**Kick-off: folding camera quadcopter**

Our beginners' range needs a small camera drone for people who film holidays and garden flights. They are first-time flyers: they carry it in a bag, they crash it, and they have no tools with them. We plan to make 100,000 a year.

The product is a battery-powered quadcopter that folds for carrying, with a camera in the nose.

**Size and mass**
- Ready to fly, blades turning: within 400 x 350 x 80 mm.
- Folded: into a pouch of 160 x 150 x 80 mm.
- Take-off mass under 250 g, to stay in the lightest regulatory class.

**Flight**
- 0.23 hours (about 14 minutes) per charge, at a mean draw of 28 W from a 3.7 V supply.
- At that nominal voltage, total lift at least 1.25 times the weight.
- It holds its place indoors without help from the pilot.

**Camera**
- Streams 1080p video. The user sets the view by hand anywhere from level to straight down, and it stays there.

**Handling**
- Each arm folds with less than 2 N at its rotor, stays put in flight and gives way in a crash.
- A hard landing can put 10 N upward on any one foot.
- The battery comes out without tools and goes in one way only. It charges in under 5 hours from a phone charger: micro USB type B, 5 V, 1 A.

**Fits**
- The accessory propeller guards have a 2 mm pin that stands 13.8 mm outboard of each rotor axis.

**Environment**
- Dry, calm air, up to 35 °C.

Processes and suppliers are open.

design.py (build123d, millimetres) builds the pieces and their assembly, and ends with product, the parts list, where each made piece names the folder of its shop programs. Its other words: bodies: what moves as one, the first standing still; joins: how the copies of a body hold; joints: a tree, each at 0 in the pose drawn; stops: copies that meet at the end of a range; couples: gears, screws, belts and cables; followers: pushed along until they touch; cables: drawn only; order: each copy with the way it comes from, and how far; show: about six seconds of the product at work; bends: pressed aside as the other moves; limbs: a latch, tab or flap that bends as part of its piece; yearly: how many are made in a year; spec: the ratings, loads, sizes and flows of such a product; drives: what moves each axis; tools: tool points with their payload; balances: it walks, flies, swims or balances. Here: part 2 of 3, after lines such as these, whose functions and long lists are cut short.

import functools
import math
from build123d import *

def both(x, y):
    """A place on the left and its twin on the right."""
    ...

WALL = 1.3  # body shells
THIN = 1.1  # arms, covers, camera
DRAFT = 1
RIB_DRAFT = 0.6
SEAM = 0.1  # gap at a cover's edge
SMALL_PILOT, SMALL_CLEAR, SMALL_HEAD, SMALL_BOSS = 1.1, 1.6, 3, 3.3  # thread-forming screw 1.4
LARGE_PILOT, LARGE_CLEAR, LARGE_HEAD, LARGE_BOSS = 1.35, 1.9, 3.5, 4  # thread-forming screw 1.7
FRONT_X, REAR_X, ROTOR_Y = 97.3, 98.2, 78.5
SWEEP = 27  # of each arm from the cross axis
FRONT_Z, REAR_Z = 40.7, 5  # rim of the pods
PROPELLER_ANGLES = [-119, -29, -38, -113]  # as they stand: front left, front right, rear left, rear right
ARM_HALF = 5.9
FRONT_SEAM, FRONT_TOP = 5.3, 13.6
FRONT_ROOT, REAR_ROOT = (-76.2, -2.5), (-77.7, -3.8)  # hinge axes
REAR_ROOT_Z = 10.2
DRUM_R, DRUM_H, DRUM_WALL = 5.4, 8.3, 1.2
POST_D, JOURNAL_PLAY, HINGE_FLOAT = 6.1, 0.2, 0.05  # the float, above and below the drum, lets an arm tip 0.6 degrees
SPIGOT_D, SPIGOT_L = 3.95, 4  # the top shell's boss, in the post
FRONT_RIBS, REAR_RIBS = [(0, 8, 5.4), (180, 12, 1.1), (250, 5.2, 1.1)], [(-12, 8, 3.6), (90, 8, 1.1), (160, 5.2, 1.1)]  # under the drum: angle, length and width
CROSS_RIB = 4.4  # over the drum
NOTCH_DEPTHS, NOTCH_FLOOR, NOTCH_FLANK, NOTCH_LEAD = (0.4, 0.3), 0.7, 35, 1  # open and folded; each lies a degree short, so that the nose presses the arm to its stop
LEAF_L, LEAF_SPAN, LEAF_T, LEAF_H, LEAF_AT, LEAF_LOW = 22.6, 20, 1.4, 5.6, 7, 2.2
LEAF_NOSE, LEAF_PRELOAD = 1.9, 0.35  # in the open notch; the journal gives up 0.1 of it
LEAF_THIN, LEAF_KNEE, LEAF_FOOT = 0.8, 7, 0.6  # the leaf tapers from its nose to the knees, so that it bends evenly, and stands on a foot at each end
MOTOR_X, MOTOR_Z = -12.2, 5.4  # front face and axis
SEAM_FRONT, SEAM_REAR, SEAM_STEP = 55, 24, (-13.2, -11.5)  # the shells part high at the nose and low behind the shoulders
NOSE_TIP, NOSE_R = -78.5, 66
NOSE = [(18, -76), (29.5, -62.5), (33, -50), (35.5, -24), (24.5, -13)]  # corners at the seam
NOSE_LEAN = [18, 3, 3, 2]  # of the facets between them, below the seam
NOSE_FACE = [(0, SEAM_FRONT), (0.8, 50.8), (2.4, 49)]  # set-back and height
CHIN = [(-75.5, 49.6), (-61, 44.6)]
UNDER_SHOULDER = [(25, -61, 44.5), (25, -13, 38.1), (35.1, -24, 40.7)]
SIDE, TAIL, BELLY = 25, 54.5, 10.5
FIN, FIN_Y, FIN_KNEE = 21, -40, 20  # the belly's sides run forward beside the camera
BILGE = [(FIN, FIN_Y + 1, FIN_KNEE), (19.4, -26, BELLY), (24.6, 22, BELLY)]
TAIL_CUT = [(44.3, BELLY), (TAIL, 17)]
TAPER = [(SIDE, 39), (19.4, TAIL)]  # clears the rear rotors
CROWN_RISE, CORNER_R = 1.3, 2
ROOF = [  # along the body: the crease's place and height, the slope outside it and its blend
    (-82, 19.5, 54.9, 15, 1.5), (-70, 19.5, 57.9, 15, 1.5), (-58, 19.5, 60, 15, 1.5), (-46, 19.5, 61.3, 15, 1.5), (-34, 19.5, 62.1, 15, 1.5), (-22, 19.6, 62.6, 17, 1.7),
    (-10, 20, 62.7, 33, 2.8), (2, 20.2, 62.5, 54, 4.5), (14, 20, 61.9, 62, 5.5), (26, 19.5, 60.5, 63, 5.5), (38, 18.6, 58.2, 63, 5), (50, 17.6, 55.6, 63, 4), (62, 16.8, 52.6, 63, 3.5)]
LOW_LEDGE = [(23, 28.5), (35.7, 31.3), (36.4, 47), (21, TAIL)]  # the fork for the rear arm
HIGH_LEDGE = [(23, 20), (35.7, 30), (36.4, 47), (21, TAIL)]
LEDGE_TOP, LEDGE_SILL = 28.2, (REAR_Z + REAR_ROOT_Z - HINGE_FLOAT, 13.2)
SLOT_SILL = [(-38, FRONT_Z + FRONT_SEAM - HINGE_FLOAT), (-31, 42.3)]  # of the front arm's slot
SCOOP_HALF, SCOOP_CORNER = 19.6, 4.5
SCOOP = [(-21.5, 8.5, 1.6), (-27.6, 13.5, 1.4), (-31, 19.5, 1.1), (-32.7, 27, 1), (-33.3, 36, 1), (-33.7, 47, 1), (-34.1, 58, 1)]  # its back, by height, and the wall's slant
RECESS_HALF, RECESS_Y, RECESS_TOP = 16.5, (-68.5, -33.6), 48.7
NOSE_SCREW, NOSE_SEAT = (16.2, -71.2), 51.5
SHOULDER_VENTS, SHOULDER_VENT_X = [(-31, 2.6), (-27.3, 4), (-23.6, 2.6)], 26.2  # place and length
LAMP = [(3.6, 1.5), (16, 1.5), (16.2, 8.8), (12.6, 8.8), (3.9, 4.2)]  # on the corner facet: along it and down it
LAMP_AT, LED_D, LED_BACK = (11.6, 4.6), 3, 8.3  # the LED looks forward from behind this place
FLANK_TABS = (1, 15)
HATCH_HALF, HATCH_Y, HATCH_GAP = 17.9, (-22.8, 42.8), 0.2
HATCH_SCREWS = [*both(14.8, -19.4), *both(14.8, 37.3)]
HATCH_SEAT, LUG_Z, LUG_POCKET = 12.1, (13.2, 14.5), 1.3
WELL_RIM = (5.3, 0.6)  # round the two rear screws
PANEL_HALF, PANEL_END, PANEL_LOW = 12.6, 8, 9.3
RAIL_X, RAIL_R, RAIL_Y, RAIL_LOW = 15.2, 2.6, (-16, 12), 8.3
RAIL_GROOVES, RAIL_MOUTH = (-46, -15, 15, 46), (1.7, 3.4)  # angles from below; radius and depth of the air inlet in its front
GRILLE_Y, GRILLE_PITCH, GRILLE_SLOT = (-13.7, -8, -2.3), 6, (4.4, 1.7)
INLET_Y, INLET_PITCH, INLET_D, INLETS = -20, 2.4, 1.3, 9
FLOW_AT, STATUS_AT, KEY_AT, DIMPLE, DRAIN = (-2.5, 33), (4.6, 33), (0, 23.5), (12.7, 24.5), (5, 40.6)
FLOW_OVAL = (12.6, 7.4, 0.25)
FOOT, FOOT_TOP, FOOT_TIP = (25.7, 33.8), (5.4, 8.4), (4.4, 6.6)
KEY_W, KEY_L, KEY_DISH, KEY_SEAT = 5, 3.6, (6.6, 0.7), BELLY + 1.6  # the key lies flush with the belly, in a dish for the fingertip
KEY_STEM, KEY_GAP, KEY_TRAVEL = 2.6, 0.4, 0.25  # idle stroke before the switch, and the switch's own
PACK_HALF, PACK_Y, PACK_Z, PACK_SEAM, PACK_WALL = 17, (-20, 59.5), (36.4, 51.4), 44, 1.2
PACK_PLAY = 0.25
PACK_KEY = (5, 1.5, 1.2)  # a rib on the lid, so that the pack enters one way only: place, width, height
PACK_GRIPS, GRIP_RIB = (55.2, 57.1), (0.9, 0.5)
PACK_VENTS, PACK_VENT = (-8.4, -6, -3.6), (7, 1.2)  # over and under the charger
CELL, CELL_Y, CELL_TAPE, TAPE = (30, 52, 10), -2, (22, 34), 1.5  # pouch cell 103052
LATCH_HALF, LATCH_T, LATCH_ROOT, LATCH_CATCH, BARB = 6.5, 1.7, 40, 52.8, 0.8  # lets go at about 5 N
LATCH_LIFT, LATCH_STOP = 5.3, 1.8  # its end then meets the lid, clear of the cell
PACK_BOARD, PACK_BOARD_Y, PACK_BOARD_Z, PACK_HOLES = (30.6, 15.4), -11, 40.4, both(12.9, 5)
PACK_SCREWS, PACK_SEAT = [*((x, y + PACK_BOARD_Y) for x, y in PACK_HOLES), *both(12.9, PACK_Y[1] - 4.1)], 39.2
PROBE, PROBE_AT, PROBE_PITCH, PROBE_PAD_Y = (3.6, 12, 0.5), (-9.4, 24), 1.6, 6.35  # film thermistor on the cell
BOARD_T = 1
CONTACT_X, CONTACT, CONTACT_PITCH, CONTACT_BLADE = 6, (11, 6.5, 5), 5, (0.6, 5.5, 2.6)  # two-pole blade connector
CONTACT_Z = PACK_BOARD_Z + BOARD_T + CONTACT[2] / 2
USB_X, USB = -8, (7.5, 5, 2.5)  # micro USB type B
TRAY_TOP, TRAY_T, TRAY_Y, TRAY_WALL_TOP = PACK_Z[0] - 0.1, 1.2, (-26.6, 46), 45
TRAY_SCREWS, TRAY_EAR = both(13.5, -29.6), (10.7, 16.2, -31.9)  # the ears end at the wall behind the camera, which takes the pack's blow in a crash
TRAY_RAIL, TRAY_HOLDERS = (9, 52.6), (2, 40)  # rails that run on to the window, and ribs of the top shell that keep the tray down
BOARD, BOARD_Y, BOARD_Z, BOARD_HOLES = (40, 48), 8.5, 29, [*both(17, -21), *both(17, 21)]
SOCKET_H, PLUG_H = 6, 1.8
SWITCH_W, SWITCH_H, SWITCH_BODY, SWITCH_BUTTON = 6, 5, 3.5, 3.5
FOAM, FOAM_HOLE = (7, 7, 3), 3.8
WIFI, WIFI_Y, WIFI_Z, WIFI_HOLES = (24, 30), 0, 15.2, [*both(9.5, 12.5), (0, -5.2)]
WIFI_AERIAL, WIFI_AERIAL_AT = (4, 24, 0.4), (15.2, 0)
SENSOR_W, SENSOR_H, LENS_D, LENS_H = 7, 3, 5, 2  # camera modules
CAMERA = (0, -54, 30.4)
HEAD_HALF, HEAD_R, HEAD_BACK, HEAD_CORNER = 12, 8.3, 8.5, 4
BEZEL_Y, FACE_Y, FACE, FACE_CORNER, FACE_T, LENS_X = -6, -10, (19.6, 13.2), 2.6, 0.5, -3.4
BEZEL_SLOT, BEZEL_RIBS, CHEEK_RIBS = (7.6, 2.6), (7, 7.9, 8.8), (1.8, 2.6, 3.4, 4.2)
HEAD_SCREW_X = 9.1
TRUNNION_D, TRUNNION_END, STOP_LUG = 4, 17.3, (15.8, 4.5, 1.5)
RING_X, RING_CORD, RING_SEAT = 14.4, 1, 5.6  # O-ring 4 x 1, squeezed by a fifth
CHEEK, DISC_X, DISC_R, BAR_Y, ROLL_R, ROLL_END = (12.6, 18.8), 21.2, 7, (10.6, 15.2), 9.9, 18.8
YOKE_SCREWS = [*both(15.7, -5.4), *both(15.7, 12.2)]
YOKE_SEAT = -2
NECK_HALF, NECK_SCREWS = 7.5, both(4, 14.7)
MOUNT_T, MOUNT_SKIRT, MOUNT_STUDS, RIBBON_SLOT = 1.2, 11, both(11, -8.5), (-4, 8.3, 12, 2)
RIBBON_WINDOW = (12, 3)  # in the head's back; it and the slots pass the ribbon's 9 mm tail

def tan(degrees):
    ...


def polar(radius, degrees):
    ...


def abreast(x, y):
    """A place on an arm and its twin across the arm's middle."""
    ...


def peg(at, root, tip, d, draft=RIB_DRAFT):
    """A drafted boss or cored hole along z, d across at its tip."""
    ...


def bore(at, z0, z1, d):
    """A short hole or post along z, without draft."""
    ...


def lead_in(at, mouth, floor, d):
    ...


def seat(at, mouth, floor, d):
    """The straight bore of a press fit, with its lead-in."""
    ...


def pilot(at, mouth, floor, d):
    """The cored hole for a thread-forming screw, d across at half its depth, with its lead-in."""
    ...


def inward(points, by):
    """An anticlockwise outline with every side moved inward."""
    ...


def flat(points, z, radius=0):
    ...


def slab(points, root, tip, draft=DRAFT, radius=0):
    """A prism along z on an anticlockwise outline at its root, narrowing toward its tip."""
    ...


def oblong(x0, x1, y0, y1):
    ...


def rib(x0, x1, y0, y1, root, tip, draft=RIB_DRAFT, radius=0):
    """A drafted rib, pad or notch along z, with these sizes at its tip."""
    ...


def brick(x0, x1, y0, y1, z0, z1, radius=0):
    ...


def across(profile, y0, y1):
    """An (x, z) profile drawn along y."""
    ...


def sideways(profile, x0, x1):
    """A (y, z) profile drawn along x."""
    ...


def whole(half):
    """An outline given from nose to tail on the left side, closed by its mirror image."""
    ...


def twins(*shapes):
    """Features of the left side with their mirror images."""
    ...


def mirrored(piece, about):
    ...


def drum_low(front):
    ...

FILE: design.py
def make_detent_leaf():
    """Lies flat as moulded: its wedge of a nose points to +z."""
    nose = LEAF_AT - DRUM_R + NOTCH_DEPTHS[0] + LEAF_PRELOAD
    back = [(LEAF_NOSE / 2, -LEAF_T), (LEAF_KNEE, -LEAF_THIN), (LEAF_L / 2 - 2 * LEAF_FOOT, -LEAF_THIN), (LEAF_L / 2 - LEAF_FOOT, -LEAF_T), (LEAF_L / 2, -LEAF_T)]
    half = [*back, (LEAF_L / 2, 0), (LEAF_NOSE / 2 + 0.05, 0), (LEAF_NOSE / 2, nose - (LEAF_NOSE - NOTCH_FLOOR) / 2 / tan(NOTCH_FLANK)), (NOTCH_FLOOR / 2, nose)]
    with BuildPart() as leaf:
        with BuildSketch(Plane.XZ) as section:
            Polygon(*whole(half), align=None)
            fillet(section.vertices().group_by(Axis.Y)[-1], 0.2)
            fillet([v for v in section.vertices() if abs(v.Y) < 0.01 and abs(v.X) < LEAF_NOSE], 0.4)
        extrude(amount=LEAF_H / 2, both=True)
        lead_ins = [[(s * LEAF_H / 2, nose - 0.7), (s * LEAF_H / 2, nose + 0.1), (s * (LEAF_H / 2 - 0.8), nose + 0.1)] for s in (1, -1)]
        add([sideways(corner, -LEAF_NOSE, LEAF_NOSE) for corner in lead_ins], mode=Mode.SUBTRACT)
    return leaf.part


# ---------------------------------------------------------------- Body

def arm_place(front, side=1):
    """Where an arm's pod stands; side 1 is the left."""
    angle = -SWEEP if front else SWEEP
    return Location((side * (FRONT_X if front else REAR_X), -ROTOR_Y if front else ROTOR_Y, FRONT_Z if front else REAR_Z), (0, 0, angle if side > 0 else 180 - angle))


def on_arm(front, side, x, y, z):
    return tuple((arm_place(front, side) * Pos(x, y * side, z)).position)


def hinge(front, side=1):
    """The hinge axis, at the drum's lower rim."""
    return on_arm(front, side, *(FRONT_ROOT if front else REAR_ROOT), drum_low(front))


def facet(a, b, z, lean):
    """An upright facet from a to b at height z, its top leaning outward by lean."""
    along = (Vector(b) - Vector(a)).normalized()
    return Plane((*a, z), x_dir=along, z_dir=(along.Y, -along.X, -tan(lean)))


def underside(a, b, c):
    normal = (Vector(b) - Vector(a)).cross(Vector(c) - Vector(a))
    return Plane(a, z_dir=normal if normal.Z < 0 else -normal)


def ramp(a, b):
    """An underside through two (y, z) places."""
    return underside((0, *a), (1, *a), (0, *b))


def faceted(block, facets, inset):
    """The block, cut by each facet and by its mirror image."""
    for plane in facets:
        for s in (1, -1) if abs(plane.z_dir.X) > 1e-6 else (1,):
            flip = lambda v: Vector(s * v.X, v.Y, v.Z)
            block = block.split(Plane(flip(plane.origin - plane.z_dir * inset), z_dir=flip(plane.z_dir)), Keep.BOTTOM)
    return block


def seam_side(top, gap=0):
    """All that lies above the seam, or all below it."""
    far = 90 if top else -10
    return sideways([(-100, SEAM_FRONT), (SEAM_STEP[0] + gap, SEAM_FRONT), (SEAM_STEP[1] + gap, SEAM_REAR), (80, SEAM_REAR), (80, far), (-100, far)], -60, 60)


def nose_round(profile, inset):
    """The nose's curved front, from set-backs and heights."""
    points = [(NOSE_R - back - inset, z) for back, z in profile]
    face = Face(Wire.make_polygon([(0, r, z) for r, z in ((0, points[0][1]), *points, (0, points[-1][1]))]))
    return Pos(0, NOSE_TIP + NOSE_R) * Solid.revolve(face, 360, Axis.Z)


def upright_edges(shape):
    return [e for e in shape.edges() if e.bounding_box().size.Z > 0.6 * e.length]


@functools.cache
def nose_form(inset=0):
    (_, top), (back, low), (chamfer_back, chamfer_low) = NOSE_FACE
    front = nose_round([(-back * 2 / (top - low), top + 2), (back, low + inset / 4), (back + 6 * (chamfer_back - back), low + inset / 4 - 6 * (low - chamfer_low)), (12, 30)], inset)
    facets = [facet(a, b, SEAM_FRONT, lean) for a, b, lean in zip(NOSE, NOSE[1:], NOSE_LEAN)]
    nose = faceted(brick(-40, 40, -85, SEAM_STEP[1], 31, top + 1) & front, [*facets, ramp(*CHIN), underside(*UNDER_SHOULDER)], inset)
    if inset:
        return nose
    nose = nose.fillet(CORNER_R, [e for e in upright_edges(nose) if e.center().Y < -20 and e.center().X ** 2 > 25 ** 2])
    return nose


def scoop(inset=0):
    """The hollow behind the camera; with an inset it takes its wall along."""
    half, corner = (40, 1) if inset else (SCOOP_HALF, SCOOP_CORNER)
    sections = [flat(oblong(-half + k * 0.07, half - k * 0.07, -70 + k, y + inset * grow), z, corner).outer_wire() for k, (y, z, grow) in enumerate(SCOOP)]
    return Solid.make_loft(sections)


def recess(inset=0):
    return slab(inward(oblong(-RECESS_HALF, RECESS_HALF, *RECESS_Y), -inset - 0.2), 36, RECESS_TOP + inset, DRAFT, 2.4 + inset)


@functools.cache
def belly_form(inset=0):
    facets = [facet((SIDE, -14), (SIDE, TAIL), SEAM_REAR, RIB_DRAFT), facet((FIN, FIN_Y), (SIDE, -14), SEAM_REAR, DRAFT), underside(*BILGE),
              facet((-1, FIN_Y), (1, FIN_Y), SEAM_REAR, 4), ramp(BILGE[0][1:], BILGE[1][1:]), facet((1, TAIL), (-1, TAIL), SEAM_REAR, DRAFT),
              facet(*LOW_LEDGE[2:], SEAM_REAR, DRAFT), ramp(*TAIL_CUT)]
    return faceted(brick(-30, 30, -50, 60, BELLY + inset, SEAM_FRONT + 1), facets, inset) - scoop(inset)


def low_ledge(inset=0):
    return faceted(slab(inward(whole(LOW_LEDGE), inset), SEAM_REAR, BELLY + inset), [ramp(*TAIL_CUT)], inset)


@functools.cache
def lower_form(inset=0):
    return nose_form(inset).fuse(belly_form(inset), low_ledge(inset)) - recess(inset)


@functools.cache
def roof(inset=0):
    """The crowned top with its two creases; the shoulders outside them steepen into the flanks."""
    sections, flip = [], lambda v: Vector(-v.X, v.Y, v.Z)
    for y, x, z, slope, blend in ROOF:
        crease, down = Vector(x - inset * tan(slope / 2), y, z - inset * 1.04), Vector(1, 0, -tan(slope)).normalized()
        crown_end = crease + Vector(-blend, 0, CROWN_RISE * (1 - (1 - blend / x) ** 2))
        edge, foot = crease + down * 24, Vector(46, y, 15)
        side = lambda f: [Edge.make_bezier(f(crown_end), f(crease), f(crease + down * blend)), Edge.make_line(f(crease + down * blend), f(edge)), Edge.make_line(f(edge), f(foot))]
        sections.append(Wire([Edge.make_three_point_arc(flip(crown_end), (0, y, crease.Z + CROWN_RISE), crown_end), *side(Vector), Edge.make_line(foot, flip(foot)), *side(flip)[::-1]]))
    return Solid.make_loft(sections)


def high_ledge(inset=0):
    rim = inward(whole(HIGH_LEDGE), inset)
    knee = LEDGE_TOP - 1.2 - inset / 2
    return Solid.make_loft([flat(inward(rim, by), z).outer_wire() for by, z in ((-0.02 * bool(inset), SEAM_REAR - bool(inset)), (0.06, knee), (1.6 - inset / 2, LEDGE_TOP - inset))], ruled=True)


@functools.cache
def upper_form(inset=0):
    low = bool(inset)
    brow = faceted(brick(-40, 40, -85, 0, SEAM_FRONT - low, 70) & nose_round([(-0.2, SEAM_FRONT - 2), (1.6, SEAM_FRONT + 16)], inset),
                   [facet(a, b, SEAM_FRONT, -5) for a, b in zip(NOSE, NOSE[1:])], inset)
    spine = faceted(brick(-30, 30, -20, 60, SEAM_REAR - low, 70), [facet((SIDE, -14), (SIDE, TAIL), SEAM_REAR, -RIB_DRAFT), facet(*TAPER, SEAM_REAR, -RIB_DRAFT),
                                                                  facet((1, TAIL), (-1, TAIL), SEAM_REAR, -DRAFT)], inset)
    if not inset:
        brow = brow.fillet(CORNER_R, [e for e in upright_edges(brow) if e.center().Y < -20])
        spine = spine.fillet(CORNER_R, [e for e in upright_edges(spine) if e.center().Y > 0])
    return (brow.fuse(spine) & roof(inset)).fuse(high_ledge(inset))


LAMP_FACET = facet(*NOSE[:2], SEAM_FRONT, NOSE_LEAN[0])


def lamp_outline(grow):
    """The lamp's outline on the left corner facet."""
    return LAMP_FACET * flat(inward([(x, -y) for x, y in LAMP[::-1]], -grow), 0, 0.8 + grow)


LAMP_DEPTH = WALL / -LAMP_FACET.z_dir.Y  # of the facet's wall, along the craft
LAMP_CENTRE = LAMP_FACET.from_local_coords((LAMP_AT[0], -LAMP_AT[1]))


def lamp_window(out=1):
    """Runs forward through the facet's wall, the way that the mould's slide draws."""
    return Pos(0, LAMP_DEPTH + 0.3) * Solid.extrude(lamp_outline(0.05), (0, -LAMP_DEPTH - 0.3 - out, 0))


def front_slot():
    """The left shoulder's opening; its front edge is the open arm's stop."""
    face = arm_place(True) * Plane((0, -ARM_HALF - 0.02, FRONT_SEAM), z_dir=(0, -1, -tan(RIB_DRAFT))).location
    sill = sideways([(-60, SLOT_SILL[0][1]), *SLOT_SILL, (-5, SLOT_SILL[1][1]), (-5, 60), (-60, 60)], SIDE - 2, 45)
    return sill.split(Plane(face), Keep.BOTTOM).fuse(peg(hinge(True)[:2], 60, SLOT_SILL[0][1], 2 * DRUM_R + 0.6))


def rear_slot():
    """The left fork's opening; its rear edge is the open arm's stop."""
    x, y, _ = hinge(False)
    face = arm_place(False) * Plane((0, REAR_ROOT[1] + DRUM_R - 0.52, REAR_ROOT_Z), z_dir=(0, 1, -tan(RIB_DRAFT))).location
    sill = sideways([(20, LEDGE_SILL[1]), (y - 7.5, LEDGE_SILL[1]), (y - 5, LEDGE_SILL[0]), (60, LEDGE_SILL[0]), (60, 30), (20, 30)], SIDE, 45)
    return sill.split(Plane(face), Keep.BOTTOM)


def hatch(grow, top=BELLY + WALL + 0.2):
    return slab(inward(oblong(-HATCH_HALF, HATCH_HALF, *HATCH_Y), -grow), BELLY - 2, top, 0, 2.5 + grow)


def hatch_lug(at):
    x, y = at
    return rib(x - 3.2, HATCH_HALF + 1.5, y - 3.1, y + 3.1, BELLY + 0.8, LUG_Z[1] + LUG_POCKET)


def spigot_tip(front):
    """Height at which the top shell's boss stands in the hinge post."""
    return hinge(front)[2] + DRUM_H + HINGE_FLOAT - SPIGOT_L


def hinge_seat(front):
    """Height of the face that the hinge screw's head bears on."""
    return spigot_tip(front) - 1.2


def hinge_post(front):
    """A hollow post with a lead-in and a socket at its top, and the ribs that carry the drum."""
    *at, low = hinge(front)
    top = low + DRUM_H - 0.1
    post = peg(at, low - 6, top - 0.25, POST_D).fuse(peg(at, top - 0.25, top, POST_D - 0.5, 45))
    ribs = [Location((*at, 0), (0, 0, angle)) * rib(0, length, -width / 2, width / 2, low - 6, low - HINGE_FLOAT) for angle, length, width in (FRONT_RIBS if front else REAR_RIBS)]
    return post.fuse(*ribs).cut(peg(at, top, spigot_tip(front), SPIGOT_D + 0.1), lead_in(at, top, low, SPIGOT_D + 0.15))


def screw_wells(grow=0):
    """The left side's recesses for the shell screws."""
    return [peg(NOSE_SCREW, 44, NOSE_SEAT + grow, SMALL_HEAD + 2 * grow), *(peg(hinge(f)[:2], hinge(f)[2] - 7, hinge_seat(f) + grow, LARGE_HEAD + 2 * grow) for f in (True, False))]


def leaf_seats(front):
    """Two pillars that bear the detent leaf's ends, and their slots."""
    x, y, z = hinge(front)
    face, floor, low = x - LEAF_AT, 38 if front else BELLY, z + LEAF_LOW
    pillars = [rib(face - LEAF_T - 1.15, face + 1.07, y + s * LEAF_SPAN / 2, y + s * (LEAF_L / 2 + 1.2), floor, low + LEAF_H) for s in (1, -1)]
    slots = [rib(face - LEAF_T, face + 0.1, y + s * (LEAF_SPAN / 2 - 0.6), y + s * (LEAF_L / 2 + 0.1), SEAM_FRONT if front else SEAM_REAR, low) for s in (1, -1)]
    return pillars, slots


def on_camera(places):
    return [(x, y + CAMERA[1]) for x, y in places]


def ribbon_slot(z0, z1):
    x, y, width, depth = RIBBON_SLOT
    return brick(x - width / 2, x + width / 2, y - depth / 2, y + depth / 2, z0, z1, 0.5)


@functools.cache
def make_lower_shell():
    keep = lower_form(WALL / 2)
    _, rear_y, _ = hinge(False)
    with BuildPart() as shell:
        add(lower_form())
        add(lower_form(WALL), mode=Mode.SUBTRACT)
        add(seam_side(False), mode=Mode.INTERSECT)
        add(twins(front_slot(), rear_slot()), mode=Mode.SUBTRACT)
        # Wall behind the rear drum, with a gap for the leaf's nose and the leads
        inner_wall = rib(SIDE - WALL + 0.2, SIDE - 0.2, LOW_LEDGE[0][1], TAIL, BELLY, SEAM_REAR) - rib(20, 30, rear_y - 3.5, rear_y + 3.5, SEAM_REAR + 1, BELLY)
        add(twins(*(feature & keep for feature in (inner_wall, peg(NOSE_SCREW, 44, NOSE_SEAT + 1.2, SMALL_HEAD + 2.2), hinge_post(True), hinge_post(False)))))
        # Strut behind the rear arm's stop
        strut = [rib(x, end, rear_y + near, rear_y + far, BELLY, SEAM_REAR) for x, end, near, far in ((SIDE - 0.6, 33.5, 7.4, 8.5), (SIDE + 3.2, 32, 8, 12))]
        add(twins(*(part & lower_form(WALL * 0.7) for part in strut)))
        for pillars, slots in map(leaf_seats, (True, False)):
            add(twins(*(pillar & keep for pillar in pillars)))
            add(twins(*slots), mode=Mode.SUBTRACT)
        add(twins(*screw_wells(), bore(NOSE_SCREW, 44, 56, SMALL_CLEAR), *(bore(hinge(f)[:2], 5, spigot_tip(f), LARGE_CLEAR) for f in (True, False))), mode=Mode.SUBTRACT)
        # Tabs behind the top shell's flanks, against a squeezing hand
        tab = lambda y, out, top: rib(SIDE - WALL - 2.3, SIDE - WALL + out, y - 0.7, y + 0.7, BELLY, top)
        add(twins(*(part & keep for y in FLANK_TABS for part in (tab(y, -0.2, SEAM_REAR + 2), tab(y, WALL, SEAM_REAR)))))
        # Belly opening, with four lugs between the cover and the tray's legs
        add(hatch(HATCH_GAP), mode=Mode.SUBTRACT)
        for at in HATCH_SCREWS[::2]:
            add(twins(hatch_lug(at).cut(hatch(HATCH_GAP, LUG_Z[0]), seat(at, LUG_Z[1] + LUG_POCKET, LUG_Z[1], LARGE_BOSS + 0.2), bore(at, 5, 20, LARGE_CLEAR)) & keep))
        # Bosses for the tray's ears on the wall behind the camera
        (x, y), top = TRAY_SCREWS[0], TRAY_TOP - TRAY_T
        boss = rib(x - SMALL_BOSS / 2, x + SMALL_BOSS / 2, y - 6, y + SMALL_BOSS / 2, BELLY + 3, top, radius=1.5)
        add(twins((boss & keep) - pilot((x, y), top, top - 10, SMALL_PILOT)))
        # Holes over the camera
        add([bore(at, RECESS_TOP - 1, RECESS_TOP + WALL + 1, SMALL_CLEAR) for at in on_camera(NECK_SCREWS + MOUNT_STUDS)], mode=Mode.SUBTRACT)
        add(Pos(0, CAMERA[1]) * ribbon_slot(RECESS_TOP - 1, RECESS_TOP + WALL + 1), mode=Mode.SUBTRACT)
        add(twins(*(brick(SHOULDER_VENT_X - length / 2, SHOULDER_VENT_X + length / 2, y - 0.7, y + 0.7, 36, 44, 0.6) for y, length in SHOULDER_VENTS)), mode=Mode.SUBTRACT)
        add(twins(lamp_window()), mode=Mode.SUBTRACT)
        add(twins(foot()))
        add(twins(slab(oblong(SIDE + 0.05, SIDE + 2.1, FOOT[1] - 2.3, FOOT[1] + 2.3), BELLY + WALL + 0.1, 2, 1.5)), mode=Mode.SUBTRACT)  # cores the feet
    return shell.part


def foot():
    x, y = FOOT
    return Solid.make_loft([flat(oblong(x - w / 2, x + w / 2, y - length / 2, y + length / 2), z, w / 2 - 0.6).outer_wire() for (w, length), z in ((FOOT_TOP, BELLY + 0.4), (FOOT_TIP, 0))], ruled=True)


def battery_window(out=1):
    """The tail's opening for the battery, with a notch for its key."""
    (x, width, height), top = PACK_KEY, PACK_Z[1] + PACK_PLAY
    opening = brick(-PACK_HALF - PACK_PLAY, PACK_HALF + PACK_PLAY, TAIL - 2.4, TAIL + out, TRAY_TOP, top)
    notch = brick(x - width / 2 - 0.4, x + width / 2 + 0.4, TAIL - 2.4, TAIL + out, top - 1, top + height)
    return opening.fillet(1, opening.edges().filter_by(Axis.Y)).fuse(notch)


@functools.cache
def make_top_shell():
    cover = roof(WALL / 2)
    with BuildPart() as shell:
        add(upper_form())
        add(upper_form(WALL), mode=Mode.SUBTRACT)
        add(seam_side(True, SEAM), mode=Mode.INTERSECT)
        # Crossed gussets that lead the front hinges' load into the rim
        x, y, _ = hinge(True)
        gussets = [rib(x - 0.75, x + 0.75, y - 9, y + 14, 62, SEAM_FRONT + 0.3, radius=0.7), rib(x, x + 10, y - 0.75, y + 0.75, 62, SEAM_FRONT + 0.3)]
        add(twins(*(gusset & upper_form(WALL / 2) for gusset in gussets)))
        # Bosses that stand in the hinge posts, each with a cross of ribs that takes the arm's lift
        for front, root in ((True, 60), (False, LEDGE_TOP - WALL + 0.3)):
            (x, y, low), tip = hinge(front), spigot_tip(front)
            cross = [rib(x - a, x + a, y - b, y + b, root, low + DRUM_H + HINGE_FLOAT) for a, b in ((CROSS_RIB, 0.65), (0.65, CROSS_RIB))]
            add(twins(peg((x, y), root, tip, SPIGOT_D).fuse(*cross) & cover))
            add(twins(pilot((x, y), tip, tip + 6.5, LARGE_PILOT)), mode=Mode.SUBTRACT)
        add(twins((peg(NOSE_SCREW, 60, NOSE_SEAT + 1.2, SMALL_BOSS) & cover) - pilot(NOSE_SCREW, NOSE_SEAT + 1.2, NOSE_SEAT + 5.5, SMALL_PILOT)))
        # Ribs that keep the leaves down and guide the battery from the window on, and the wall behind each front arm
        x, y, z = hinge(True)
        ribs = [rib(x - LEAF_AT - 2, x - LEAF_AT + 1, y + s * 8.6, y + s * 9.9, 64, z + LEAF_LOW + LEAF_H + 0.2) for s in (1, -1)]
        ribs += [rib(10, 11.5, -18, TAIL - 1.1, 66, PACK_Z[1] + PACK_PLAY, radius=0.5), slab([(21, -32), (22.6, -32), (23.8, -9), (22.2, -9)], 62, 45.5, RIB_DRAFT)]
        add(twins(*(r & cover for r in ribs)))
        # Ribs that keep the tray down
        add(twins(*(rib(PACK_HALF + 0.6, SIDE, y - 0.6, y + 0.6, 66, TRAY_WALL_TOP) & upper_form(WALL / 2) for y in TRAY_HOLDERS)))
        # Tongues that locate the two shells
        x, y, z = hinge(False)
        tongues = [rib(x - LEAF_AT - 2, x - LEAF_AT + 0.05, y + s * 6.3, y + s * 7.6, 60 if s < 0 else LEDGE_TOP, z + LEAF_LOW + LEAF_H + 0.2, 0.5) for s in (1, -1)]
        add(twins(*(t & upper_form(WALL / 2).fuse(brick(0, 30, 0, 60, 20, SEAM_REAR + 1)) for t in tongues)))
        add(battery_window(), mode=Mode.SUBTRACT)
    return shell.part


def led_place(side=1):
    return Location((side * LAMP_CENTRE.X, LAMP_CENTRE.Y + LED_BACK, LAMP_CENTRE.Z), (90, 0, 0))


def make_lamp_lens_left():
    sleeve = peg((0, 0), 12, 1, LED_D + 2.1) - seat((0, 0), 1, 12, LED_D + 0.14)  # a 3 mm LED is glued in
    with BuildPart() as lens:
        add(Solid.extrude(lamp_outline(-0.03), (0, LAMP_DEPTH, 0)))
        add((led_place() * sleeve).split(LAMP_FACET.offset(-WALL / 2), Keep.BOTTOM))
    return lens.part


def make_lamp_lens_right():
    return mirrored(make_lamp_lens_left(), Plane.YZ)


def make_led():
    with BuildPart() as led:
        add([bore((0, 0), 0, 1, 3.8), bore((0, 0), 1, 5.16, LED_D)])
        fillet(led.edges().group_by(Axis.Z)[-1], 1.45)
        add([brick(x - 0.25, x + 0.25, -0.25, 0.25, -2, 0) for x, _ in both(1.27, 0)])
    return led.part


def vent_panel(inset=0):
    return slab(inward(oblong(-PANEL_HALF, PANEL_HALF, HATCH_Y[0] + 0.4, PANEL_END), inset), BELLY + 1.3 * bool(inset), PANEL_LOW + inset, 20 if not inset else 10)


def rail_rod(radius, y0, y1):
    return Solid.make_cylinder(radius, y1 - y0, Plane((RAIL_X, y0, RAIL_LOW + RAIL_R), z_dir=(0, 1, 0)))


def rail_mouth(grow=0):
    """The air inlet in the left rail's front; it opens upward through the plate."""
    (radius, depth), axis = RAIL_MOUTH, RAIL_LOW + RAIL_R
    y0, y1 = RAIL_Y[0], RAIL_Y[0] + depth + grow
    return rail_rod(radius + grow, y0, y1).fuse(brick(RAIL_X - radius - grow, RAIL_X + radius + grow, y0, y1, axis, axis + radius + 1))


def rail():
    """The left one of the two half-round, ribbed rails."""
    grooves = [across([(RAIL_X + x, RAIL_LOW + RAIL_R - z + 0.4), (RAIL_X + x - 0.45, RAIL_LOW + RAIL_R - z - 0.5), (RAIL_X + x + 0.45, RAIL_LOW + RAIL_R - z - 0.5)], RAIL_Y[0] + RAIL_MOUTH[1] + 0.6, RAIL_Y[1])
               for z, x in (polar(RAIL_R, angle) for angle in RAIL_GROOVES)]
    return rail_rod(RAIL_R, *RAIL_Y).cut(*grooves).split(Plane.XY.offset(BELLY), Keep.BOTTOM)


@functools.cache
def make_belly_cover():
    top = BELLY + 1.2
    with BuildPart() as cover:
        with BuildSketch(Plane.XY.offset(BELLY)):
            with Locations((0, sum(HATCH_Y) / 2)):
                RectangleRounded(2 * HATCH_HALF, HATCH_Y[1] - HATCH_Y[0], 2.5)
        extrude(amount=top - BELLY)
        add(vent_panel())
        add(vent_panel(1.2), mode=Mode.SUBTRACT)
        add(twins(rail()))
        add(twins(rail_mouth()), mode=Mode.SUBTRACT)
        with BuildSketch(Plane.XY.offset(PANEL_LOW)):
            with Locations(*((0, y) for y in GRILLE_Y)):
                with GridLocations(GRILLE_PITCH - 0.3, 0, 4, 1):
                    SlotOverall(*GRILLE_SLOT)
            with Locations((0, INLET_Y)):
                with GridLocations(INLET_PITCH, 0, INLETS, 1):
                    Circle(INLET_D / 2)
        extrude(amount=3, mode=Mode.SUBTRACT)
        with BuildSketch(Plane.XY.offset(BELLY)):
            with Locations((0, FLOW_AT[1])):
                SlotOverall(*FLOW_OVAL[:2])
        extrude(amount=FLOW_OVAL[2], mode=Mode.SUBTRACT)
        add([peg(at, BELLY, BELLY - WELL_RIM[1], WELL_RIM[0], 10) for at in HATCH_SCREWS[2:]])
        for at in HATCH_SCREWS:
            add(peg(at, top, LUG_Z[0], LARGE_HEAD + 2))
            add([peg(at, BELLY - WELL_RIM[1], HATCH_SEAT, LARGE_HEAD), bore(at, BELLY, LUG_Z[0], LARGE_CLEAR)], mode=Mode.SUBTRACT)
        # Bosses for the WiFi module, a frame for the belly camera and a guide for the key
        for x, y in WIFI_HOLES:
            add(peg((x, y + WIFI_Y), PANEL_LOW + 1.1 if y < PANEL_END else top, WIFI_Z, SMALL_BOSS))
            add(pilot((x, y + WIFI_Y), WIFI_Z, WIFI_Z - 3.5, SMALL_PILOT), mode=Mode.SUBTRACT)
        (x, y), half = FLOW_AT, SENSOR_W / 2 + 0.1
        add(brick(x - half - 1, x + half + 1, y - half - 1, y + half + 1, top, top + 2.9))
        add([brick(x - half, x + half, y - half, y + half, top + 1.3, top + 3), bore(FLOW_AT, BELLY, top + 2, LENS_D + 0.2), peg(FLOW_AT, BELLY, BELLY + 0.5, LENS_D + 0.2, 55)], mode=Mode.SUBTRACT)
        add(peg(KEY_AT, top, top + 5, KEY_W + 4))
        add([peg(KEY_AT, top + 5, KEY_SEAT, KEY_W + 1.8), key_pad(0.15, BELLY, KEY_SEAT), peg(KEY_AT, BELLY, BELLY + KEY_DISH[1], KEY_DISH[0], 60)], mode=Mode.SUBTRACT)
        add([bore(STATUS_AT, BELLY, top, 2.4), *(bore(at, BELLY, top, 1.3) for at in both(*DRAIN)), *(peg(at, BELLY, BELLY + 0.3, 3, 30) for at in both(*DIMPLE))], mode=Mode.SUBTRACT)
    return cover.part


def key_pad(grow, z0, z1):
    x, y = KEY_AT
    return brick(x - KEY_W / 2 - grow, x + KEY_W / 2 + grow, y - KEY_L / 2 - grow, y + KEY_L / 2 + grow, z0, z1, 1.2 + grow)


def make_power_key():
    top, tip = KEY_SEAT, BOARD_Z - BOARD_T - SWITCH_H - KEY_GAP
    with BuildPart() as key:
        add([key_pad(0, BELLY, top), bore(KEY_AT, top, top + 1.2, KEY_W + 1.4), peg(KEY_AT, top + 1.2, tip, KEY_STEM)])
        x, y = KEY_AT
        add([rib(x - 3.1, x + 3.1, y - 0.5, y + 0.5, top + 1.2, top + 5), rib(x - 0.5, x + 0.5, y - 3.1, y + 3.1, top + 1.2, top + 5)])  # guide ribs
    return key.part


def on_board(places):
    """Places on the flight board, which hangs parts down under the tray."""
    return [(-x, y + BOARD_Y) for x, y in places]


def contact_pocket():
    (width, _, height), front = CONTACT, PACK_Y[0] - 0.1
    return brick(CONTACT_X - width / 2, CONTACT_X + width / 2, front - 4.9, front - 1.2, CONTACT_Z - height / 2, CONTACT_Z + height / 2)

@functools.cache
def make_battery_tray():
    low, side, front = TRAY_TOP - TRAY_T, PACK_HALF + PACK_PLAY, PACK_Y[0] - 0.1
    (ear_in, ear_out, ear_end), (rail_in, rail_end) = TRAY_EAR, TRAY_RAIL
    outline = [(ear_in - 0.1, TRAY_Y[0]), (ear_in - 0.1, ear_end), (ear_out, ear_end), (ear_out, front - 5.2), (side + 3, front - 3), (side + 3, TRAY_Y[1] - 3),
               (side + 0.5, rail_end), (rail_in, rail_end), (rail_in, TRAY_Y[1])]
    with BuildPart() as tray:
        with BuildSketch(Plane.XY.offset(low)):
            Polygon(*whole(outline), align=None)
            with Locations(*TRAY_SCREWS):
                Circle(SMALL_CLEAR / 2, mode=Mode.SUBTRACT)
            with Locations((0, BOARD_Y)):
                with GridLocations(9, 22, 3, 2):
                    SlotOverall(14, 4, rotation=90, mode=Mode.SUBTRACT)  # air for the cell
        extrude(amount=TRAY_T)
        add(sideways([(rail_end - 1.1, TRAY_TOP), (rail_end, TRAY_TOP - 0.4), (rail_end, TRAY_TOP)], -SIDE, SIDE), mode=Mode.SUBTRACT)  # lead-in
        add(twins(rib(side + 0.1, side + 1.2, front - 1, rail_end - 3.5, TRAY_TOP, TRAY_WALL_TOP)))
        add([peg(at, low, LUG_Z[1], LARGE_BOSS) for at in HATCH_SCREWS])
        add([hole for at in HATCH_SCREWS for hole in (pilot(at, LUG_Z[1], LUG_Z[1] + 6, LARGE_PILOT), peg(at, TRAY_TOP, LUG_Z[1] + 8, 1.8))], mode=Mode.SUBTRACT)
        add([peg(at, low, BOARD_Z, SMALL_BOSS) for at in on_board(BOARD_HOLES)])
        add([pilot(at, BOARD_Z, low, SMALL_PILOT) for at in on_board(BOARD_HOLES)], mode=Mode.SUBTRACT)
        # The battery's stop, with a slot that takes the blade plug's push and pull
        box = contact_pocket().bounding_box()
        add(twins(rib(ear_in, ear_in + 1.1, ear_end + 0.1, front - 0.6, TRAY_TOP, box.min.Z - 1.4)))
        add([rib(-ear_in - 1.6, ear_in + 1.6, front - 1.1, front - 0.1, TRAY_TOP, box.min.Z), rib(box.min.X - 1.2, box.max.X + 1.2, box.min.Y - 1.2, front - 0.1, TRAY_TOP, box.max.Z)])
        add([rib(box.min.X - 0.07, box.max.X + 0.07, box.min.Y - 0.12, box.max.Y, box.max.Z, box.min.Z, 0.5), rib(box.min.X + 1.3, box.max.X - 1.3, box.min.Y - 2, front + 1, box.max.Z, box.min.Z),
             rib(box.min.X + 0.2, box.max.X - 0.2, box.min.Y + 0.2, box.max.Y - 0.2, low, box.min.Z - 1.1)], mode=Mode.SUBTRACT)
    return tray.part


# ---------------------------------------------------------------- Battery

def pack_form(top, inset=0):
    """Half of the battery's case; with an inset, the room inside it."""
    end = PACK_Z[1] - inset if top else PACK_Z[0] + inset
    with BuildPart() as half:
        add(slab(inward(oblong(-PACK_HALF, PACK_HALF, *PACK_Y), inset), PACK_SEAM, end, DRAFT, 2.2 - inset))
        if not inset:
            fillet(half.edges().group_by(Axis.Z)[-1 if top else 0], 1)
    return half.part


def pack_ports():
    """Openings in the case's front for the blades and the charging plug."""
    z = PACK_BOARD_Z + BOARD_T
    front = (PACK_Y[0] - 1, PACK_Y[0] + PACK_WALL + 0.5)
    return [brick(CONTACT_X - 4, CONTACT_X + 4, *front, CONTACT_Z - 1.7, CONTACT_Z + 1.7), brick(USB_X - 5.6, USB_X + 5.6, *front, z - 1.4, z + USB[2] + 2.3)]


def pack_vents(z0, z1):
    length, width = PACK_VENT
    return [brick(x - width / 2, x + width / 2, PACK_BOARD_Y - length / 2, PACK_BOARD_Y + length / 2, z0, z1, 0.5) for x in PACK_VENTS]


def side_grips(tip):
    """Ribs on both flanks of the end that stands out of the tail."""
    width, proud = GRIP_RIB
    return twins(*(slab(oblong(PACK_HALF - 0.7, PACK_HALF + proud, y - width / 2 - 0.1, y + width / 2 + 0.1), PACK_SEAM, tip, RIB_DRAFT) for y in PACK_GRIPS))


def latch_gaps():
    floor, end = PACK_Z[0] + PACK_WALL, PACK_Y[1] + 3
    return [*twins(brick(LATCH_HALF, LATCH_HALF + 1.1, LATCH_ROOT, end, PACK_Z[0] - 1, floor + 0.1)),
            rib(-LATCH_HALF - 1.1, LATCH_HALF + 1.1, PACK_Y[1] - 3, end, PACK_SEAM + 0.1, floor)]


def make_battery_tub():
    low, floor, end = PACK_Z[0], PACK_Z[0] + PACK_WALL, PACK_Y[1]
    back, stop, wall = low + LATCH_T, PACK_SEAM - LATCH_STOP, PACK_HALF - PACK_WALL / 2
    with BuildPart() as tub:
        add([pack_form(False), *side_grips(low + 1.5)])
        add([pack_form(False, PACK_WALL), *pack_ports(), *latch_gaps(), *pack_vents(low, floor)], mode=Mode.SUBTRACT)
        # Latch: a tongue of the floor, with a barb behind the tail's sill; its end lies flush in the case, with a bead for the fingertip
        add(sideways([(LATCH_ROOT - 4, low), (LATCH_CATCH - 3, low), (LATCH_CATCH - 0.5, low - BARB), (LATCH_CATCH, low - BARB), (LATCH_CATCH, low),
                      (end - 1.6, low), (end - 1.4, low - BARB), (end - 0.2, low - BARB), (end, floor), (end - 0.1, stop), (end - 1.2, stop), (end - 1.3, back),
                      (LATCH_ROOT - 1, back), (LATCH_ROOT - 4, floor)], -LATCH_HALF, LATCH_HALF))
        # The board lies on a rib and the front screws' bosses, between two pads and a fence; the lid's rear bosses stand in sockets
        (x, y), (rear_x, rear_y) = PACK_SCREWS[::2]
        edge = PACK_BOARD_Y + PACK_BOARD[1] / 2 + 0.1
        add([brick(-12, 12, PACK_Y[0] + 3, PACK_Y[0] + 4, floor, PACK_BOARD_Z), rib(-9, 9, edge + 0.05, edge + 0.95, floor, PACK_BOARD_Z + BOARD_T)])
        add(twins(rib(x - 2.5, wall, y - 2.5, y + 2.5, floor, PACK_BOARD_Z, radius=1), rib(PACK_BOARD[0] / 2 + 0.1, wall + 0.1, y - 1, y + 1, floor, PACK_BOARD_Z + BOARD_T + 0.5)))
        add(twins(rib(rear_x - 2.8, wall, rear_y - 2.8, end - PACK_WALL / 2, floor, PACK_BOARD_Z + 1, radius=1.6) - seat((rear_x, rear_y), PACK_BOARD_Z + 1, PACK_BOARD_Z, SMALL_BOSS + 0.15)))
        add([hole for at in PACK_SCREWS for hole in (peg(at, low, PACK_SEAT, SMALL_HEAD), bore(at, low, PACK_BOARD_Z, SMALL_CLEAR))], mode=Mode.SUBTRACT)
    return tub.part


def make_battery_lid():
    top, ceiling = PACK_Z[1], PACK_Z[1] - PACK_WALL
    (key_x, key_width, key_height), (width, proud) = PACK_KEY, GRIP_RIB
    with BuildPart() as lid:
        add([pack_form(True), *side_grips(top - 1.5)])
        add([pack_form(True, PACK_WALL), *pack_ports(), *pack_vents(ceiling, top)], mode=Mode.SUBTRACT)
        add(rib(key_x - key_width / 2, key_x + key_width / 2, PACK_Y[0] + 1.3, TAIL - 0.7, top, top + key_height, 3, 0.6))
        add([rib(-11, 11, y - width / 2, y + width / 2, top, top + proud, 5) for y in PACK_GRIPS])
        for at, tip in zip(PACK_SCREWS, (PACK_BOARD_Z + BOARD_T,) * 2 + (PACK_BOARD_Z,) * 2):
            add(peg(at, ceiling, tip, SMALL_BOSS))
            add(pilot(at, tip, PACK_SEAT + 6.8, SMALL_PILOT), mode=Mode.SUBTRACT)
        for wall, low in ((PACK_WALL / 2, PACK_SEAM), (PACK_WALL + 0.15, PACK_SEAM - 1.5)):  # tabs that locate its front in the tub
            add(twins(rib(PACK_HALF - 3.3, PACK_HALF - wall, PACK_BOARD_Y - 3.5, PACK_BOARD_Y - 2.5, ceiling, low)))
    return lid.part


def make_cell():
    with BuildPart() as cell:
        Box(*CELL, align=(Align.CENTER, Align.MIN, Align.MIN))
        fillet(cell.edges().filter_by(Axis.Y), 3)
        fillet(cell.faces().sort_by(Axis.Y)[-1].edges(), 1)
    return cell.part


def make_cell_tape():
    with BuildPart() as tape:
        with BuildSketch():
            RectangleRounded(*CELL_TAPE, 2)
        extrude(amount=TAPE)
    return tape.part


def make_thermistor():
    with BuildPart() as probe:
        with BuildSketch():
            RectangleRounded(*PROBE[:2], 0.5)
        extrude(amount=PROBE[2])
    return probe.part


def make_battery_board():
    with BuildPart() as board:
        with BuildSketch():
            RectangleRounded(*PACK_BOARD, 1.5)
            with Locations(*PACK_HOLES):
                Circle(SMALL_CLEAR / 2, mode=Mode.SUBTRACT)
        extrude(amount=BOARD_T)
    return board.part


def blades(y0, y1):
    return [brick(x - CONTACT_BLADE[0] / 2, x + CONTACT_BLADE[0] / 2, y0, y1, -CONTACT_BLADE[2] / 2, CONTACT_BLADE[2] / 2) for x, _ in both(CONTACT_PITCH / 2, 0)]


def make_blade_socket():
    with BuildPart() as socket:
        Box(*CONTACT, align=(Align.CENTER, Align.MIN, Align.CENTER))
        add(blades(0, CONTACT[1] - 0.8), mode=Mode.SUBTRACT)
    return socket.part


def make_blade_plug():
    depth = contact_pocket().bounding_box().size.Y
    with BuildPart() as plug:
        Box(CONTACT[0], depth, CONTACT[2], align=(Align.CENTER, Align.MAX, Align.CENTER))
        add(blades(0, CONTACT_BLADE[1] + 1.5))
        add(blades(-depth - 1, -depth))  # solder tags
    return plug.part


def make_usb_socket():
    with BuildPart() as socket:
        with BuildSketch(Plane.XZ):
            Polygon((-2.9, 0), (2.9, 0), (USB[0] / 2, 1), (USB[0] / 2, USB[2]), (-USB[0] / 2, USB[2]), (-USB[0] / 2, 1), align=None)
        extrude(amount=-USB[1])
        add(across([(-2.7, 0.3), (2.7, 0.3), (3.45, 1.1), (3.45, 2.15), (-3.45, 2.15), (-3.45, 1.1)], 0, 3.5), mode=Mode.SUBTRACT)  # 6.9 x 1.85, micro USB type B
        add(brick(-2.5, 2.5, 0.8, 3.5, 1.3, 1.9))
    return socket.part


# ---------------------------------------------------------------- Electronics

def make_flight_board():
    with BuildPart() as board:
        with BuildSketch():
            RectangleRounded(*BOARD, 2)
            with Locations(*BOARD_HOLES):
                Circle(SMALL_CLEAR / 2, mode=Mode.SUBTRACT)
        extrude(amount=BOARD_T)
    return board.part


def socket_room(series, poles, grip):
    """The keyed inside of a JST socket; its poles lie along y."""
    pitch, ends, width = series
    half, side = (poles * pitch + ends) / 2 - 0.5 + grip, width / 2 - 0.5 + grip
    return brick(-side, side, -half, half, 1.5, SOCKET_H).fuse(brick(-width / 2, 0, -0.6, 0.6, 3, SOCKET_H))


def make_socket(series, poles):
    pitch, ends, width = series
    with BuildPart() as socket:
        Box(width, poles * pitch + ends, SOCKET_H, align=(Align.CENTER, Align.CENTER, Align.MIN))
        add(socket_room(series, poles, 0), mode=Mode.SUBTRACT)
    return socket.part


def make_plug(series, poles):
    pitch, ends, width = series
    with BuildPart() as plug:
        add(socket_room(series, poles, 0.01))
        with Locations((0, 0, SOCKET_H)):
            Box(width - 0.6, poles * pitch + ends - 0.1, PLUG_H, align=(Align.CENTER, Align.CENTER, Align.MIN))
    return plug.part


def make_switch_body():
    with BuildPart() as body:
        Box(SWITCH_W, SWITCH_W, SWITCH_BODY, align=(Align.CENTER, Align.CENTER, Align.MIN))
        add([brick(-4.5, 4.5, y - 0.35, y + 0.35, 0, 0.3) for _, y in abreast(0, 2.25)])
        add(bore((0, 0), SWITCH_BODY - 0.8 - KEY_TRAVEL, SWITCH_BODY, SWITCH_BUTTON + 0.1), mode=Mode.SUBTRACT)
    return body.part


def make_switch_button():
    with BuildPart() as button:
        add(bore((0, 0), SWITCH_BODY - 0.8, SWITCH_H, SWITCH_BUTTON))
        chamfer(button.faces().sort_by(Axis.Z)[-1].edges(), 0.15)
    return button.part


def make_barometer_ring():
    """Double-sided foam tape round the sensor, higher than it, so that no adhesive comes near its port."""
    with BuildPart() as ring:
        with BuildSketch():
            RectangleRounded(*FOAM[:2], 1)
            Circle(FOAM_HOLE / 2, mode=Mode.SUBTRACT)
        extrude(amount=TAPE)
    return ring.part


def make_barometer_foam():
    """Plain open-cell foam on the ring: it lets the pressure through and keeps draught and light out."""
    with BuildPart() as foam:
        with BuildSketch():
            RectangleRounded(*FOAM[:2], 1)
        extrude(amount=FOAM[2])
    return foam.part


def make_wifi_module():
    with BuildPart() as module:
        with BuildSketch():
            RectangleRounded(*WIFI, 1.5)
            with Locations(*WIFI_HOLES):
                Circle(SMALL_CLEAR / 2, mode=Mode.SUBTRACT)
        extrude(amount=BOARD_T)
        add(brick(-7, 9, -2, 9.5, BOARD_T, BOARD_T + 2, 0.8))  # shield can
        add([brick(-9.5, 1.5, -14.5, -11, BOARD_T, BOARD_T + 1.2), brick(-6.5, 2.5, 11, 14.5, BOARD_T, BOARD_T + 1.2)])  # ribbon sockets
        add([brick(-11.8, -8, 0, 7, BOARD_T, BOARD_T + 2.6), brick(3.5, 9.5, -11, -5, BOARD_T, BOARD_T + 0.9), bore((10.4, -2.8), BOARD_T, BOARD_T + 1.3, 2)])  # link socket, memory, aerial socket
    return module.part


def make_wifi_aerial():
    with BuildPart() as aerial:
        Box(*WIFI_AERIAL, align=(Align.CENTER, Align.CENTER, Align.MIN))
    return aerial.part


def make_camera_module():
    """Looks along +z; the lens barrel stands on z = 0."""
    with BuildPart() as module:
        Box(SENSOR_W, SENSOR_W, SENSOR_H, align=(Align.CENTER, Align.CENTER, Align.MAX))
        add(bore((0, 0), 0, LENS_H, LENS_D))
        add(peg((0, 0), LENS_H, LENS_H - 0.6, 2.4, 55), mode=Mode.SUBTRACT)
        add(Solid.make_sphere(1.6, Plane((0, 0, LENS_H - 1.7))))
    return module.part


# ---------------------------------------------------------------- Nose camera

def head_section(z, half, high, corner, inset):
    return flat(oblong(inset - half, half - inset, inset - high, high - inset), z, max(corner - inset, 0.4)).outer_wire()


def bezel_row(z):
    """Height, half width, half height and corner of the bezel's slope."""
    share = (z + BEZEL_Y) / (BEZEL_Y - FACE_Y)
    return z, *(a + (b - a) * share for a, b in zip((HEAD_HALF - 0.1, HEAD_R - 0.1, 2), (FACE[0] / 2 + 0.8, FACE[1] / 2 + 0.8, FACE_CORNER + 0.8)))


def head_front_form(inset=0):
    """Stands on the parting through the tilt axis and looks along +z."""
    rows = [(-bool(inset), HEAD_HALF, HEAD_R, 2), (-BEZEL_Y - inset / 4, *bezel_row(-BEZEL_Y)[1:]), (-FACE_Y - inset * 1.4, *bezel_row(-FACE_Y)[1:])]
    return Solid.make_loft([head_section(*row, inset) for row in rows], ruled=True)


def head_back_form(inset=0):
    with BuildPart() as back:
        add(slab(inward(oblong(-HEAD_HALF, HEAD_HALF, -HEAD_R, HEAD_R), inset), bool(inset), inset - HEAD_BACK, DRAFT, 2 - inset))
        with BuildSketch(Plane.YZ):
            with Locations((0, 2)):
                RectangleRounded(2 * (HEAD_R + 0.2 - inset), 2 * (HEAD_BACK + 2.2 - inset), HEAD_CORNER + 0.5 - inset)
        extrude(amount=HEAD_HALF + 1, both=True, mode=Mode.INTERSECT)
    return back.part


def trunnions(side):
    pin = Solid.make_cylinder(TRUNNION_D / 2, TRUNNION_END - HEAD_HALF + 0.6, Plane((HEAD_HALF - 0.6, 0, 0), z_dir=(1, 0, 0)))
    pin = pin.chamfer(0.3, None, pin.edges().group_by(Axis.X)[-1])
    return twins(pin & brick(0, 30, -5, 5, 0, side * 5))


SENSOR_Z = -FACE_Y - LENS_H - 0.1


def make_head_front():
    face, at, half = -FACE_Y, (LENS_X, 0), SENSOR_W / 2 + 0.1
    with BuildPart() as front:
        add(head_front_form())
        for z in BEZEL_RIBS:  # fine ribs round the bezel's lower corners, as steps
            root, wide, high, corner = bezel_row(z - 0.7)
            step = brick(-wide + 0.03, wide - 0.03, -high + 0.03, high - 0.03, root, z, corner)
            add(twins(step & brick(FACE[0] / 2 - FACE_CORNER + 1, HEAD_HALF, -HEAD_R, FACE_CORNER - FACE[1] / 2 - 1, 0, face)))
        add(twins(brick(BEZEL_SLOT[0] - BEZEL_SLOT[1] / 2, BEZEL_SLOT[0] + BEZEL_SLOT[1] / 2, FACE[1] / 2 - 0.6, HEAD_R, face - FACE_T, face)), mode=Mode.SUBTRACT)
        add(head_front_form(THIN), mode=Mode.SUBTRACT)
        add(trunnions(1))
        add(brick(-FACE[0] / 2 - 0.1, FACE[0] / 2 + 0.1, -FACE[1] / 2 - 0.1, FACE[1] / 2 + 0.1, face - FACE_T, face, FACE_CORNER + 0.1), mode=Mode.SUBTRACT)
        add(brick(LENS_X - half - 1, LENS_X + half + 1, -half - 1, half + 1, SENSOR_Z - 2, face - 1.2))  # frame for the module
        add([brick(LENS_X - half, LENS_X + half, -half, half, 0, SENSOR_Z), bore(at, 0, face, LENS_D + 0.2)], mode=Mode.SUBTRACT)
        for x, y in both(HEAD_SCREW_X, 0):
            add(peg((x, y), face - 1.2, 0, SMALL_BOSS - 0.2).fuse(rib(x, x * 1.25, -1, 1, face - 1.2, 0)) & head_front_form(THIN / 2))
            add(pilot((x, y), 0, 4.6, SMALL_PILOT), mode=Mode.SUBTRACT)
    return front.part


def make_head_back():
    x0, reach, half = STOP_LUG
    with BuildPart() as back:
        add(head_back_form())
        add(head_back_form(THIN), mode=Mode.SUBTRACT)
        add(trunnions(-1))
        add(twins(brick(x0, TRUNNION_END - 0.3, -half, half, -reach, -1.1)))  # stop lugs
        for at in both(HEAD_SCREW_X, 0):
            add(peg(at, 0.5 - HEAD_BACK, 0, SMALL_HEAD + 2.1))
            add([peg(at, -HEAD_BACK - 0.1, -2, SMALL_HEAD), bore(at, -3, 0, SMALL_CLEAR)], mode=Mode.SUBTRACT)
        add(brick(-RIBBON_WINDOW[0] / 2, RIBBON_WINDOW[0] / 2, 0.5, 0.5 + RIBBON_WINDOW[1], -HEAD_BACK - 1, -HEAD_BACK + 2, 0.5), mode=Mode.SUBTRACT)
    return back.part


def make_faceplate():
    with BuildPart() as plate:
        with BuildSketch():
            RectangleRounded(*FACE, FACE_CORNER)
            with Locations((LENS_X, 0)):
                Circle(LENS_D / 2 + 0.2, mode=Mode.SUBTRACT)
        extrude(amount=FACE_T)
    return plate.part


def make_friction_ring():
    with BuildPart() as ring:
        Torus((TRUNNION_D + RING_CORD) / 2, RING_CORD / 2)
    return ring.part


def yoke_form(side, inset=0):
    """The upper or lower half of the yoke: two cheeks, the bar behind the head and its drum."""
    root, tip = -side * bool(inset), side * (ROLL_R + 1)
    plan = [(CHEEK[0], BAR_Y[0]), (CHEEK[0], -HEAD_R - 2), (CHEEK[1], -HEAD_R - 2), (CHEEK[1], BAR_Y[1] - 1.5), (CHEEK[1] - 1.5, BAR_Y[1])]
    with BuildPart() as yoke:
        with BuildSketch(Plane.YZ):
            Circle(HEAD_R - inset)
            Rectangle(BAR_Y[1] + 1, 2 * (HEAD_R - inset), align=(Align.MIN, Align.CENTER))
        extrude(amount=DISC_X, both=True)
        add(slab(inward(whole(plan), inset), root, tip), mode=Mode.INTERSECT)
        drum = Solid.make_cylinder(ROLL_R - inset, 12, Plane((0, BAR_Y[0] - 1, 0), z_dir=(0, 1, 0)))
        add(drum & slab(inward(oblong(-12, 12, BAR_Y[0], ROLL_END), inset), root, tip))
        if side > 0:
            add(slab(inward(oblong(-NECK_HALF, NECK_HALF, BAR_Y[0], ROLL_END), inset), root, RECESS_TOP - MOUNT_T - CAMERA[2] - inset))
        if not inset:
            disc = Solid.make_cone(DISC_R, DISC_R - 1, DISC_X - CHEEK[1] + 0.6, Plane((CHEEK[1] - 0.4, 0, 0), z_dir=(1, 0, 0)))
            add(twins(disc & slab(oblong(0, DISC_X, -12, 12), 0, tip, 2)))
    return yoke.part


def yoke_half(side):
    keep = yoke_form(side, THIN / 2)
    pin = lambda d, x0, x1: Solid.make_cylinder(d / 2, x1 - x0, Plane((x0, 0, 0), z_dir=(1, 0, 0)))
    x0, reach, half = STOP_LUG
    with BuildPart() as yoke:
        add(yoke_form(side))
        if side > 0:  # fine ribs across the cheeks' fronts, as steps
            add(twins(*(brick(CHEEK[0] + 0.9, CHEEK[1] - 0.9, 0.02 - math.sqrt(HEAD_R ** 2 - (z - 0.75) ** 2), -HEAD_R / 2, z - 0.75, z) for z in CHEEK_RIBS)))
        add(yoke_form(side, THIN), mode=Mode.SUBTRACT)
        # Screw posts, the friction rings' seats and the tilt stops
        inner = [rib(CHEEK[0] + 0.7, CHEEK[1] - 0.7, y - 2.3, y + 2.3, side * HEAD_R, 0) for _, y in YOKE_SCREWS[::2]]
        inner.append(rib(CHEEK[0] + 0.7, x0 - 0.3, -4, 4, side * HEAD_R, 0))
        inner.append(rib(x0 - 0.5, CHEEK[1] - 0.7, -3.5, -half - 0.03, HEAD_R, TRUNNION_D / 2 + 0.4) if side > 0 else rib(x0 - 0.5, CHEEK[1] - 0.7, 2.8, reach, -HEAD_R, -half))
        add(twins(*(feature & keep for feature in inner)))
        add(twins(pin(TRUNNION_D + 0.2, CHEEK[0] - 1, TRUNNION_END + 0.2), pin(RING_SEAT, RING_X - 0.7, RING_X + 0.7)), mode=Mode.SUBTRACT)
        if side > 0:
            top = RECESS_TOP - MOUNT_T - CAMERA[2]
            add([pilot(at, 0, 4.6, SMALL_PILOT) for at in YOKE_SCREWS], mode=Mode.SUBTRACT)
            add([peg(at, top - THIN / 2, top - 5.5, SMALL_BOSS) for at in NECK_SCREWS])
            add([pilot(at, top, top - 5.5, SMALL_PILOT) for at in NECK_SCREWS], mode=Mode.SUBTRACT)
        else:
            add([hole for at in YOKE_SCREWS for hole in (peg(at, -HEAD_R - 0.1, YOKE_SEAT, SMALL_HEAD - 0.1), bore(at, YOKE_SEAT, 0, SMALL_CLEAR))], mode=Mode.SUBTRACT)
    return yoke.part


def make_yoke_upper():
    return yoke_half(1)


def make_yoke_lower():
    return yoke_half(-1)


def make_camera_mount():
    """Its top lies on z = 0, under the recess's ceiling."""
    y0, y1 = (y - CAMERA[1] for y in RECESS_Y)
    with BuildPart() as mount:
        with BuildSketch():
            with Locations((0, (y0 + y1) / 2)):
                RectangleRounded(2 * RECESS_HALF - 0.4, y1 - y0 - 0.4, 2.2)
            with Locations(*NECK_SCREWS):
                Circle(SMALL_CLEAR / 2, mode=Mode.SUBTRACT)
        extrude(amount=-MOUNT_T)
        add([peg(at, -MOUNT_T, -5.3, SMALL_BOSS, 5) for at in MOUNT_STUDS])
        add(rib(-RECESS_HALF + 1.9, RECESS_HALF - 1.9, ROLL_END + 0.2, y1 - 0.3, -MOUNT_T, -MOUNT_SKIRT, 0.5))  # lines the back of the recess
        add([ribbon_slot(-MOUNT_T, 0), *(pilot(at, 0, -4.3, SMALL_PILOT) for at in MOUNT_STUDS)], mode=Mode.SUBTRACT)
    return mount.part


# ---------------------------------------------------------------- Screws

def make_screw(d, length):
    """Thread-forming pan-head screw with a cross recess; it bears on z = 0."""
    head, high = round(1.9 * d, 1), round(0.83 * d, 2)
    with BuildPart() as screw:
        with BuildSketch(Plane.XZ):
            Polygon((0, -length), (0.15, -length), (d / 2, 0.8 * d - length), (d / 2, 0), (head / 2, 0), (head / 2, high * 0.6), (head * 0.35, high), (0, high), align=None)
        revolve(axis=Axis.Z)
        with BuildSketch(Plane.XY.offset(high)):
            Rectangle(head * 0.55, d * 0.25)
            Rectangle(d * 0.25, head * 0.55)
        extrude(amount=-high * 0.6, mode=Mode.SUBTRACT)
    return screw.part


# ---------------------------------------------------------------- Places

CORNERS = [("front left", True, 1), ("front right", True, -1), ("rear left", False, 1), ("rear right", False, -1)]
PODS = [arm_place(front, side) for _, front, side in CORNERS]
HINGES = [hinge(front, side) for _, front, side in CORNERS]
PROPELLERS = [Location(pod.position, (0, 0, angle)) for pod, angle in zip(PODS, PROPELLER_ANGLES)]
CLOCKWISE = [True, False, False, True]  # type A
UPWARD = Rot(180, 0, 0)  # a screw driven from below
MOTOR_PLACE = Location((MOTOR_X, 0, MOTOR_Z), (0, 90, 0))
HEAD_PLACE = Location(CAMERA, (90, 0, 0))
BOARD_PLACE = Location((0, BOARD_Y, BOARD_Z), (0, 180, 0))
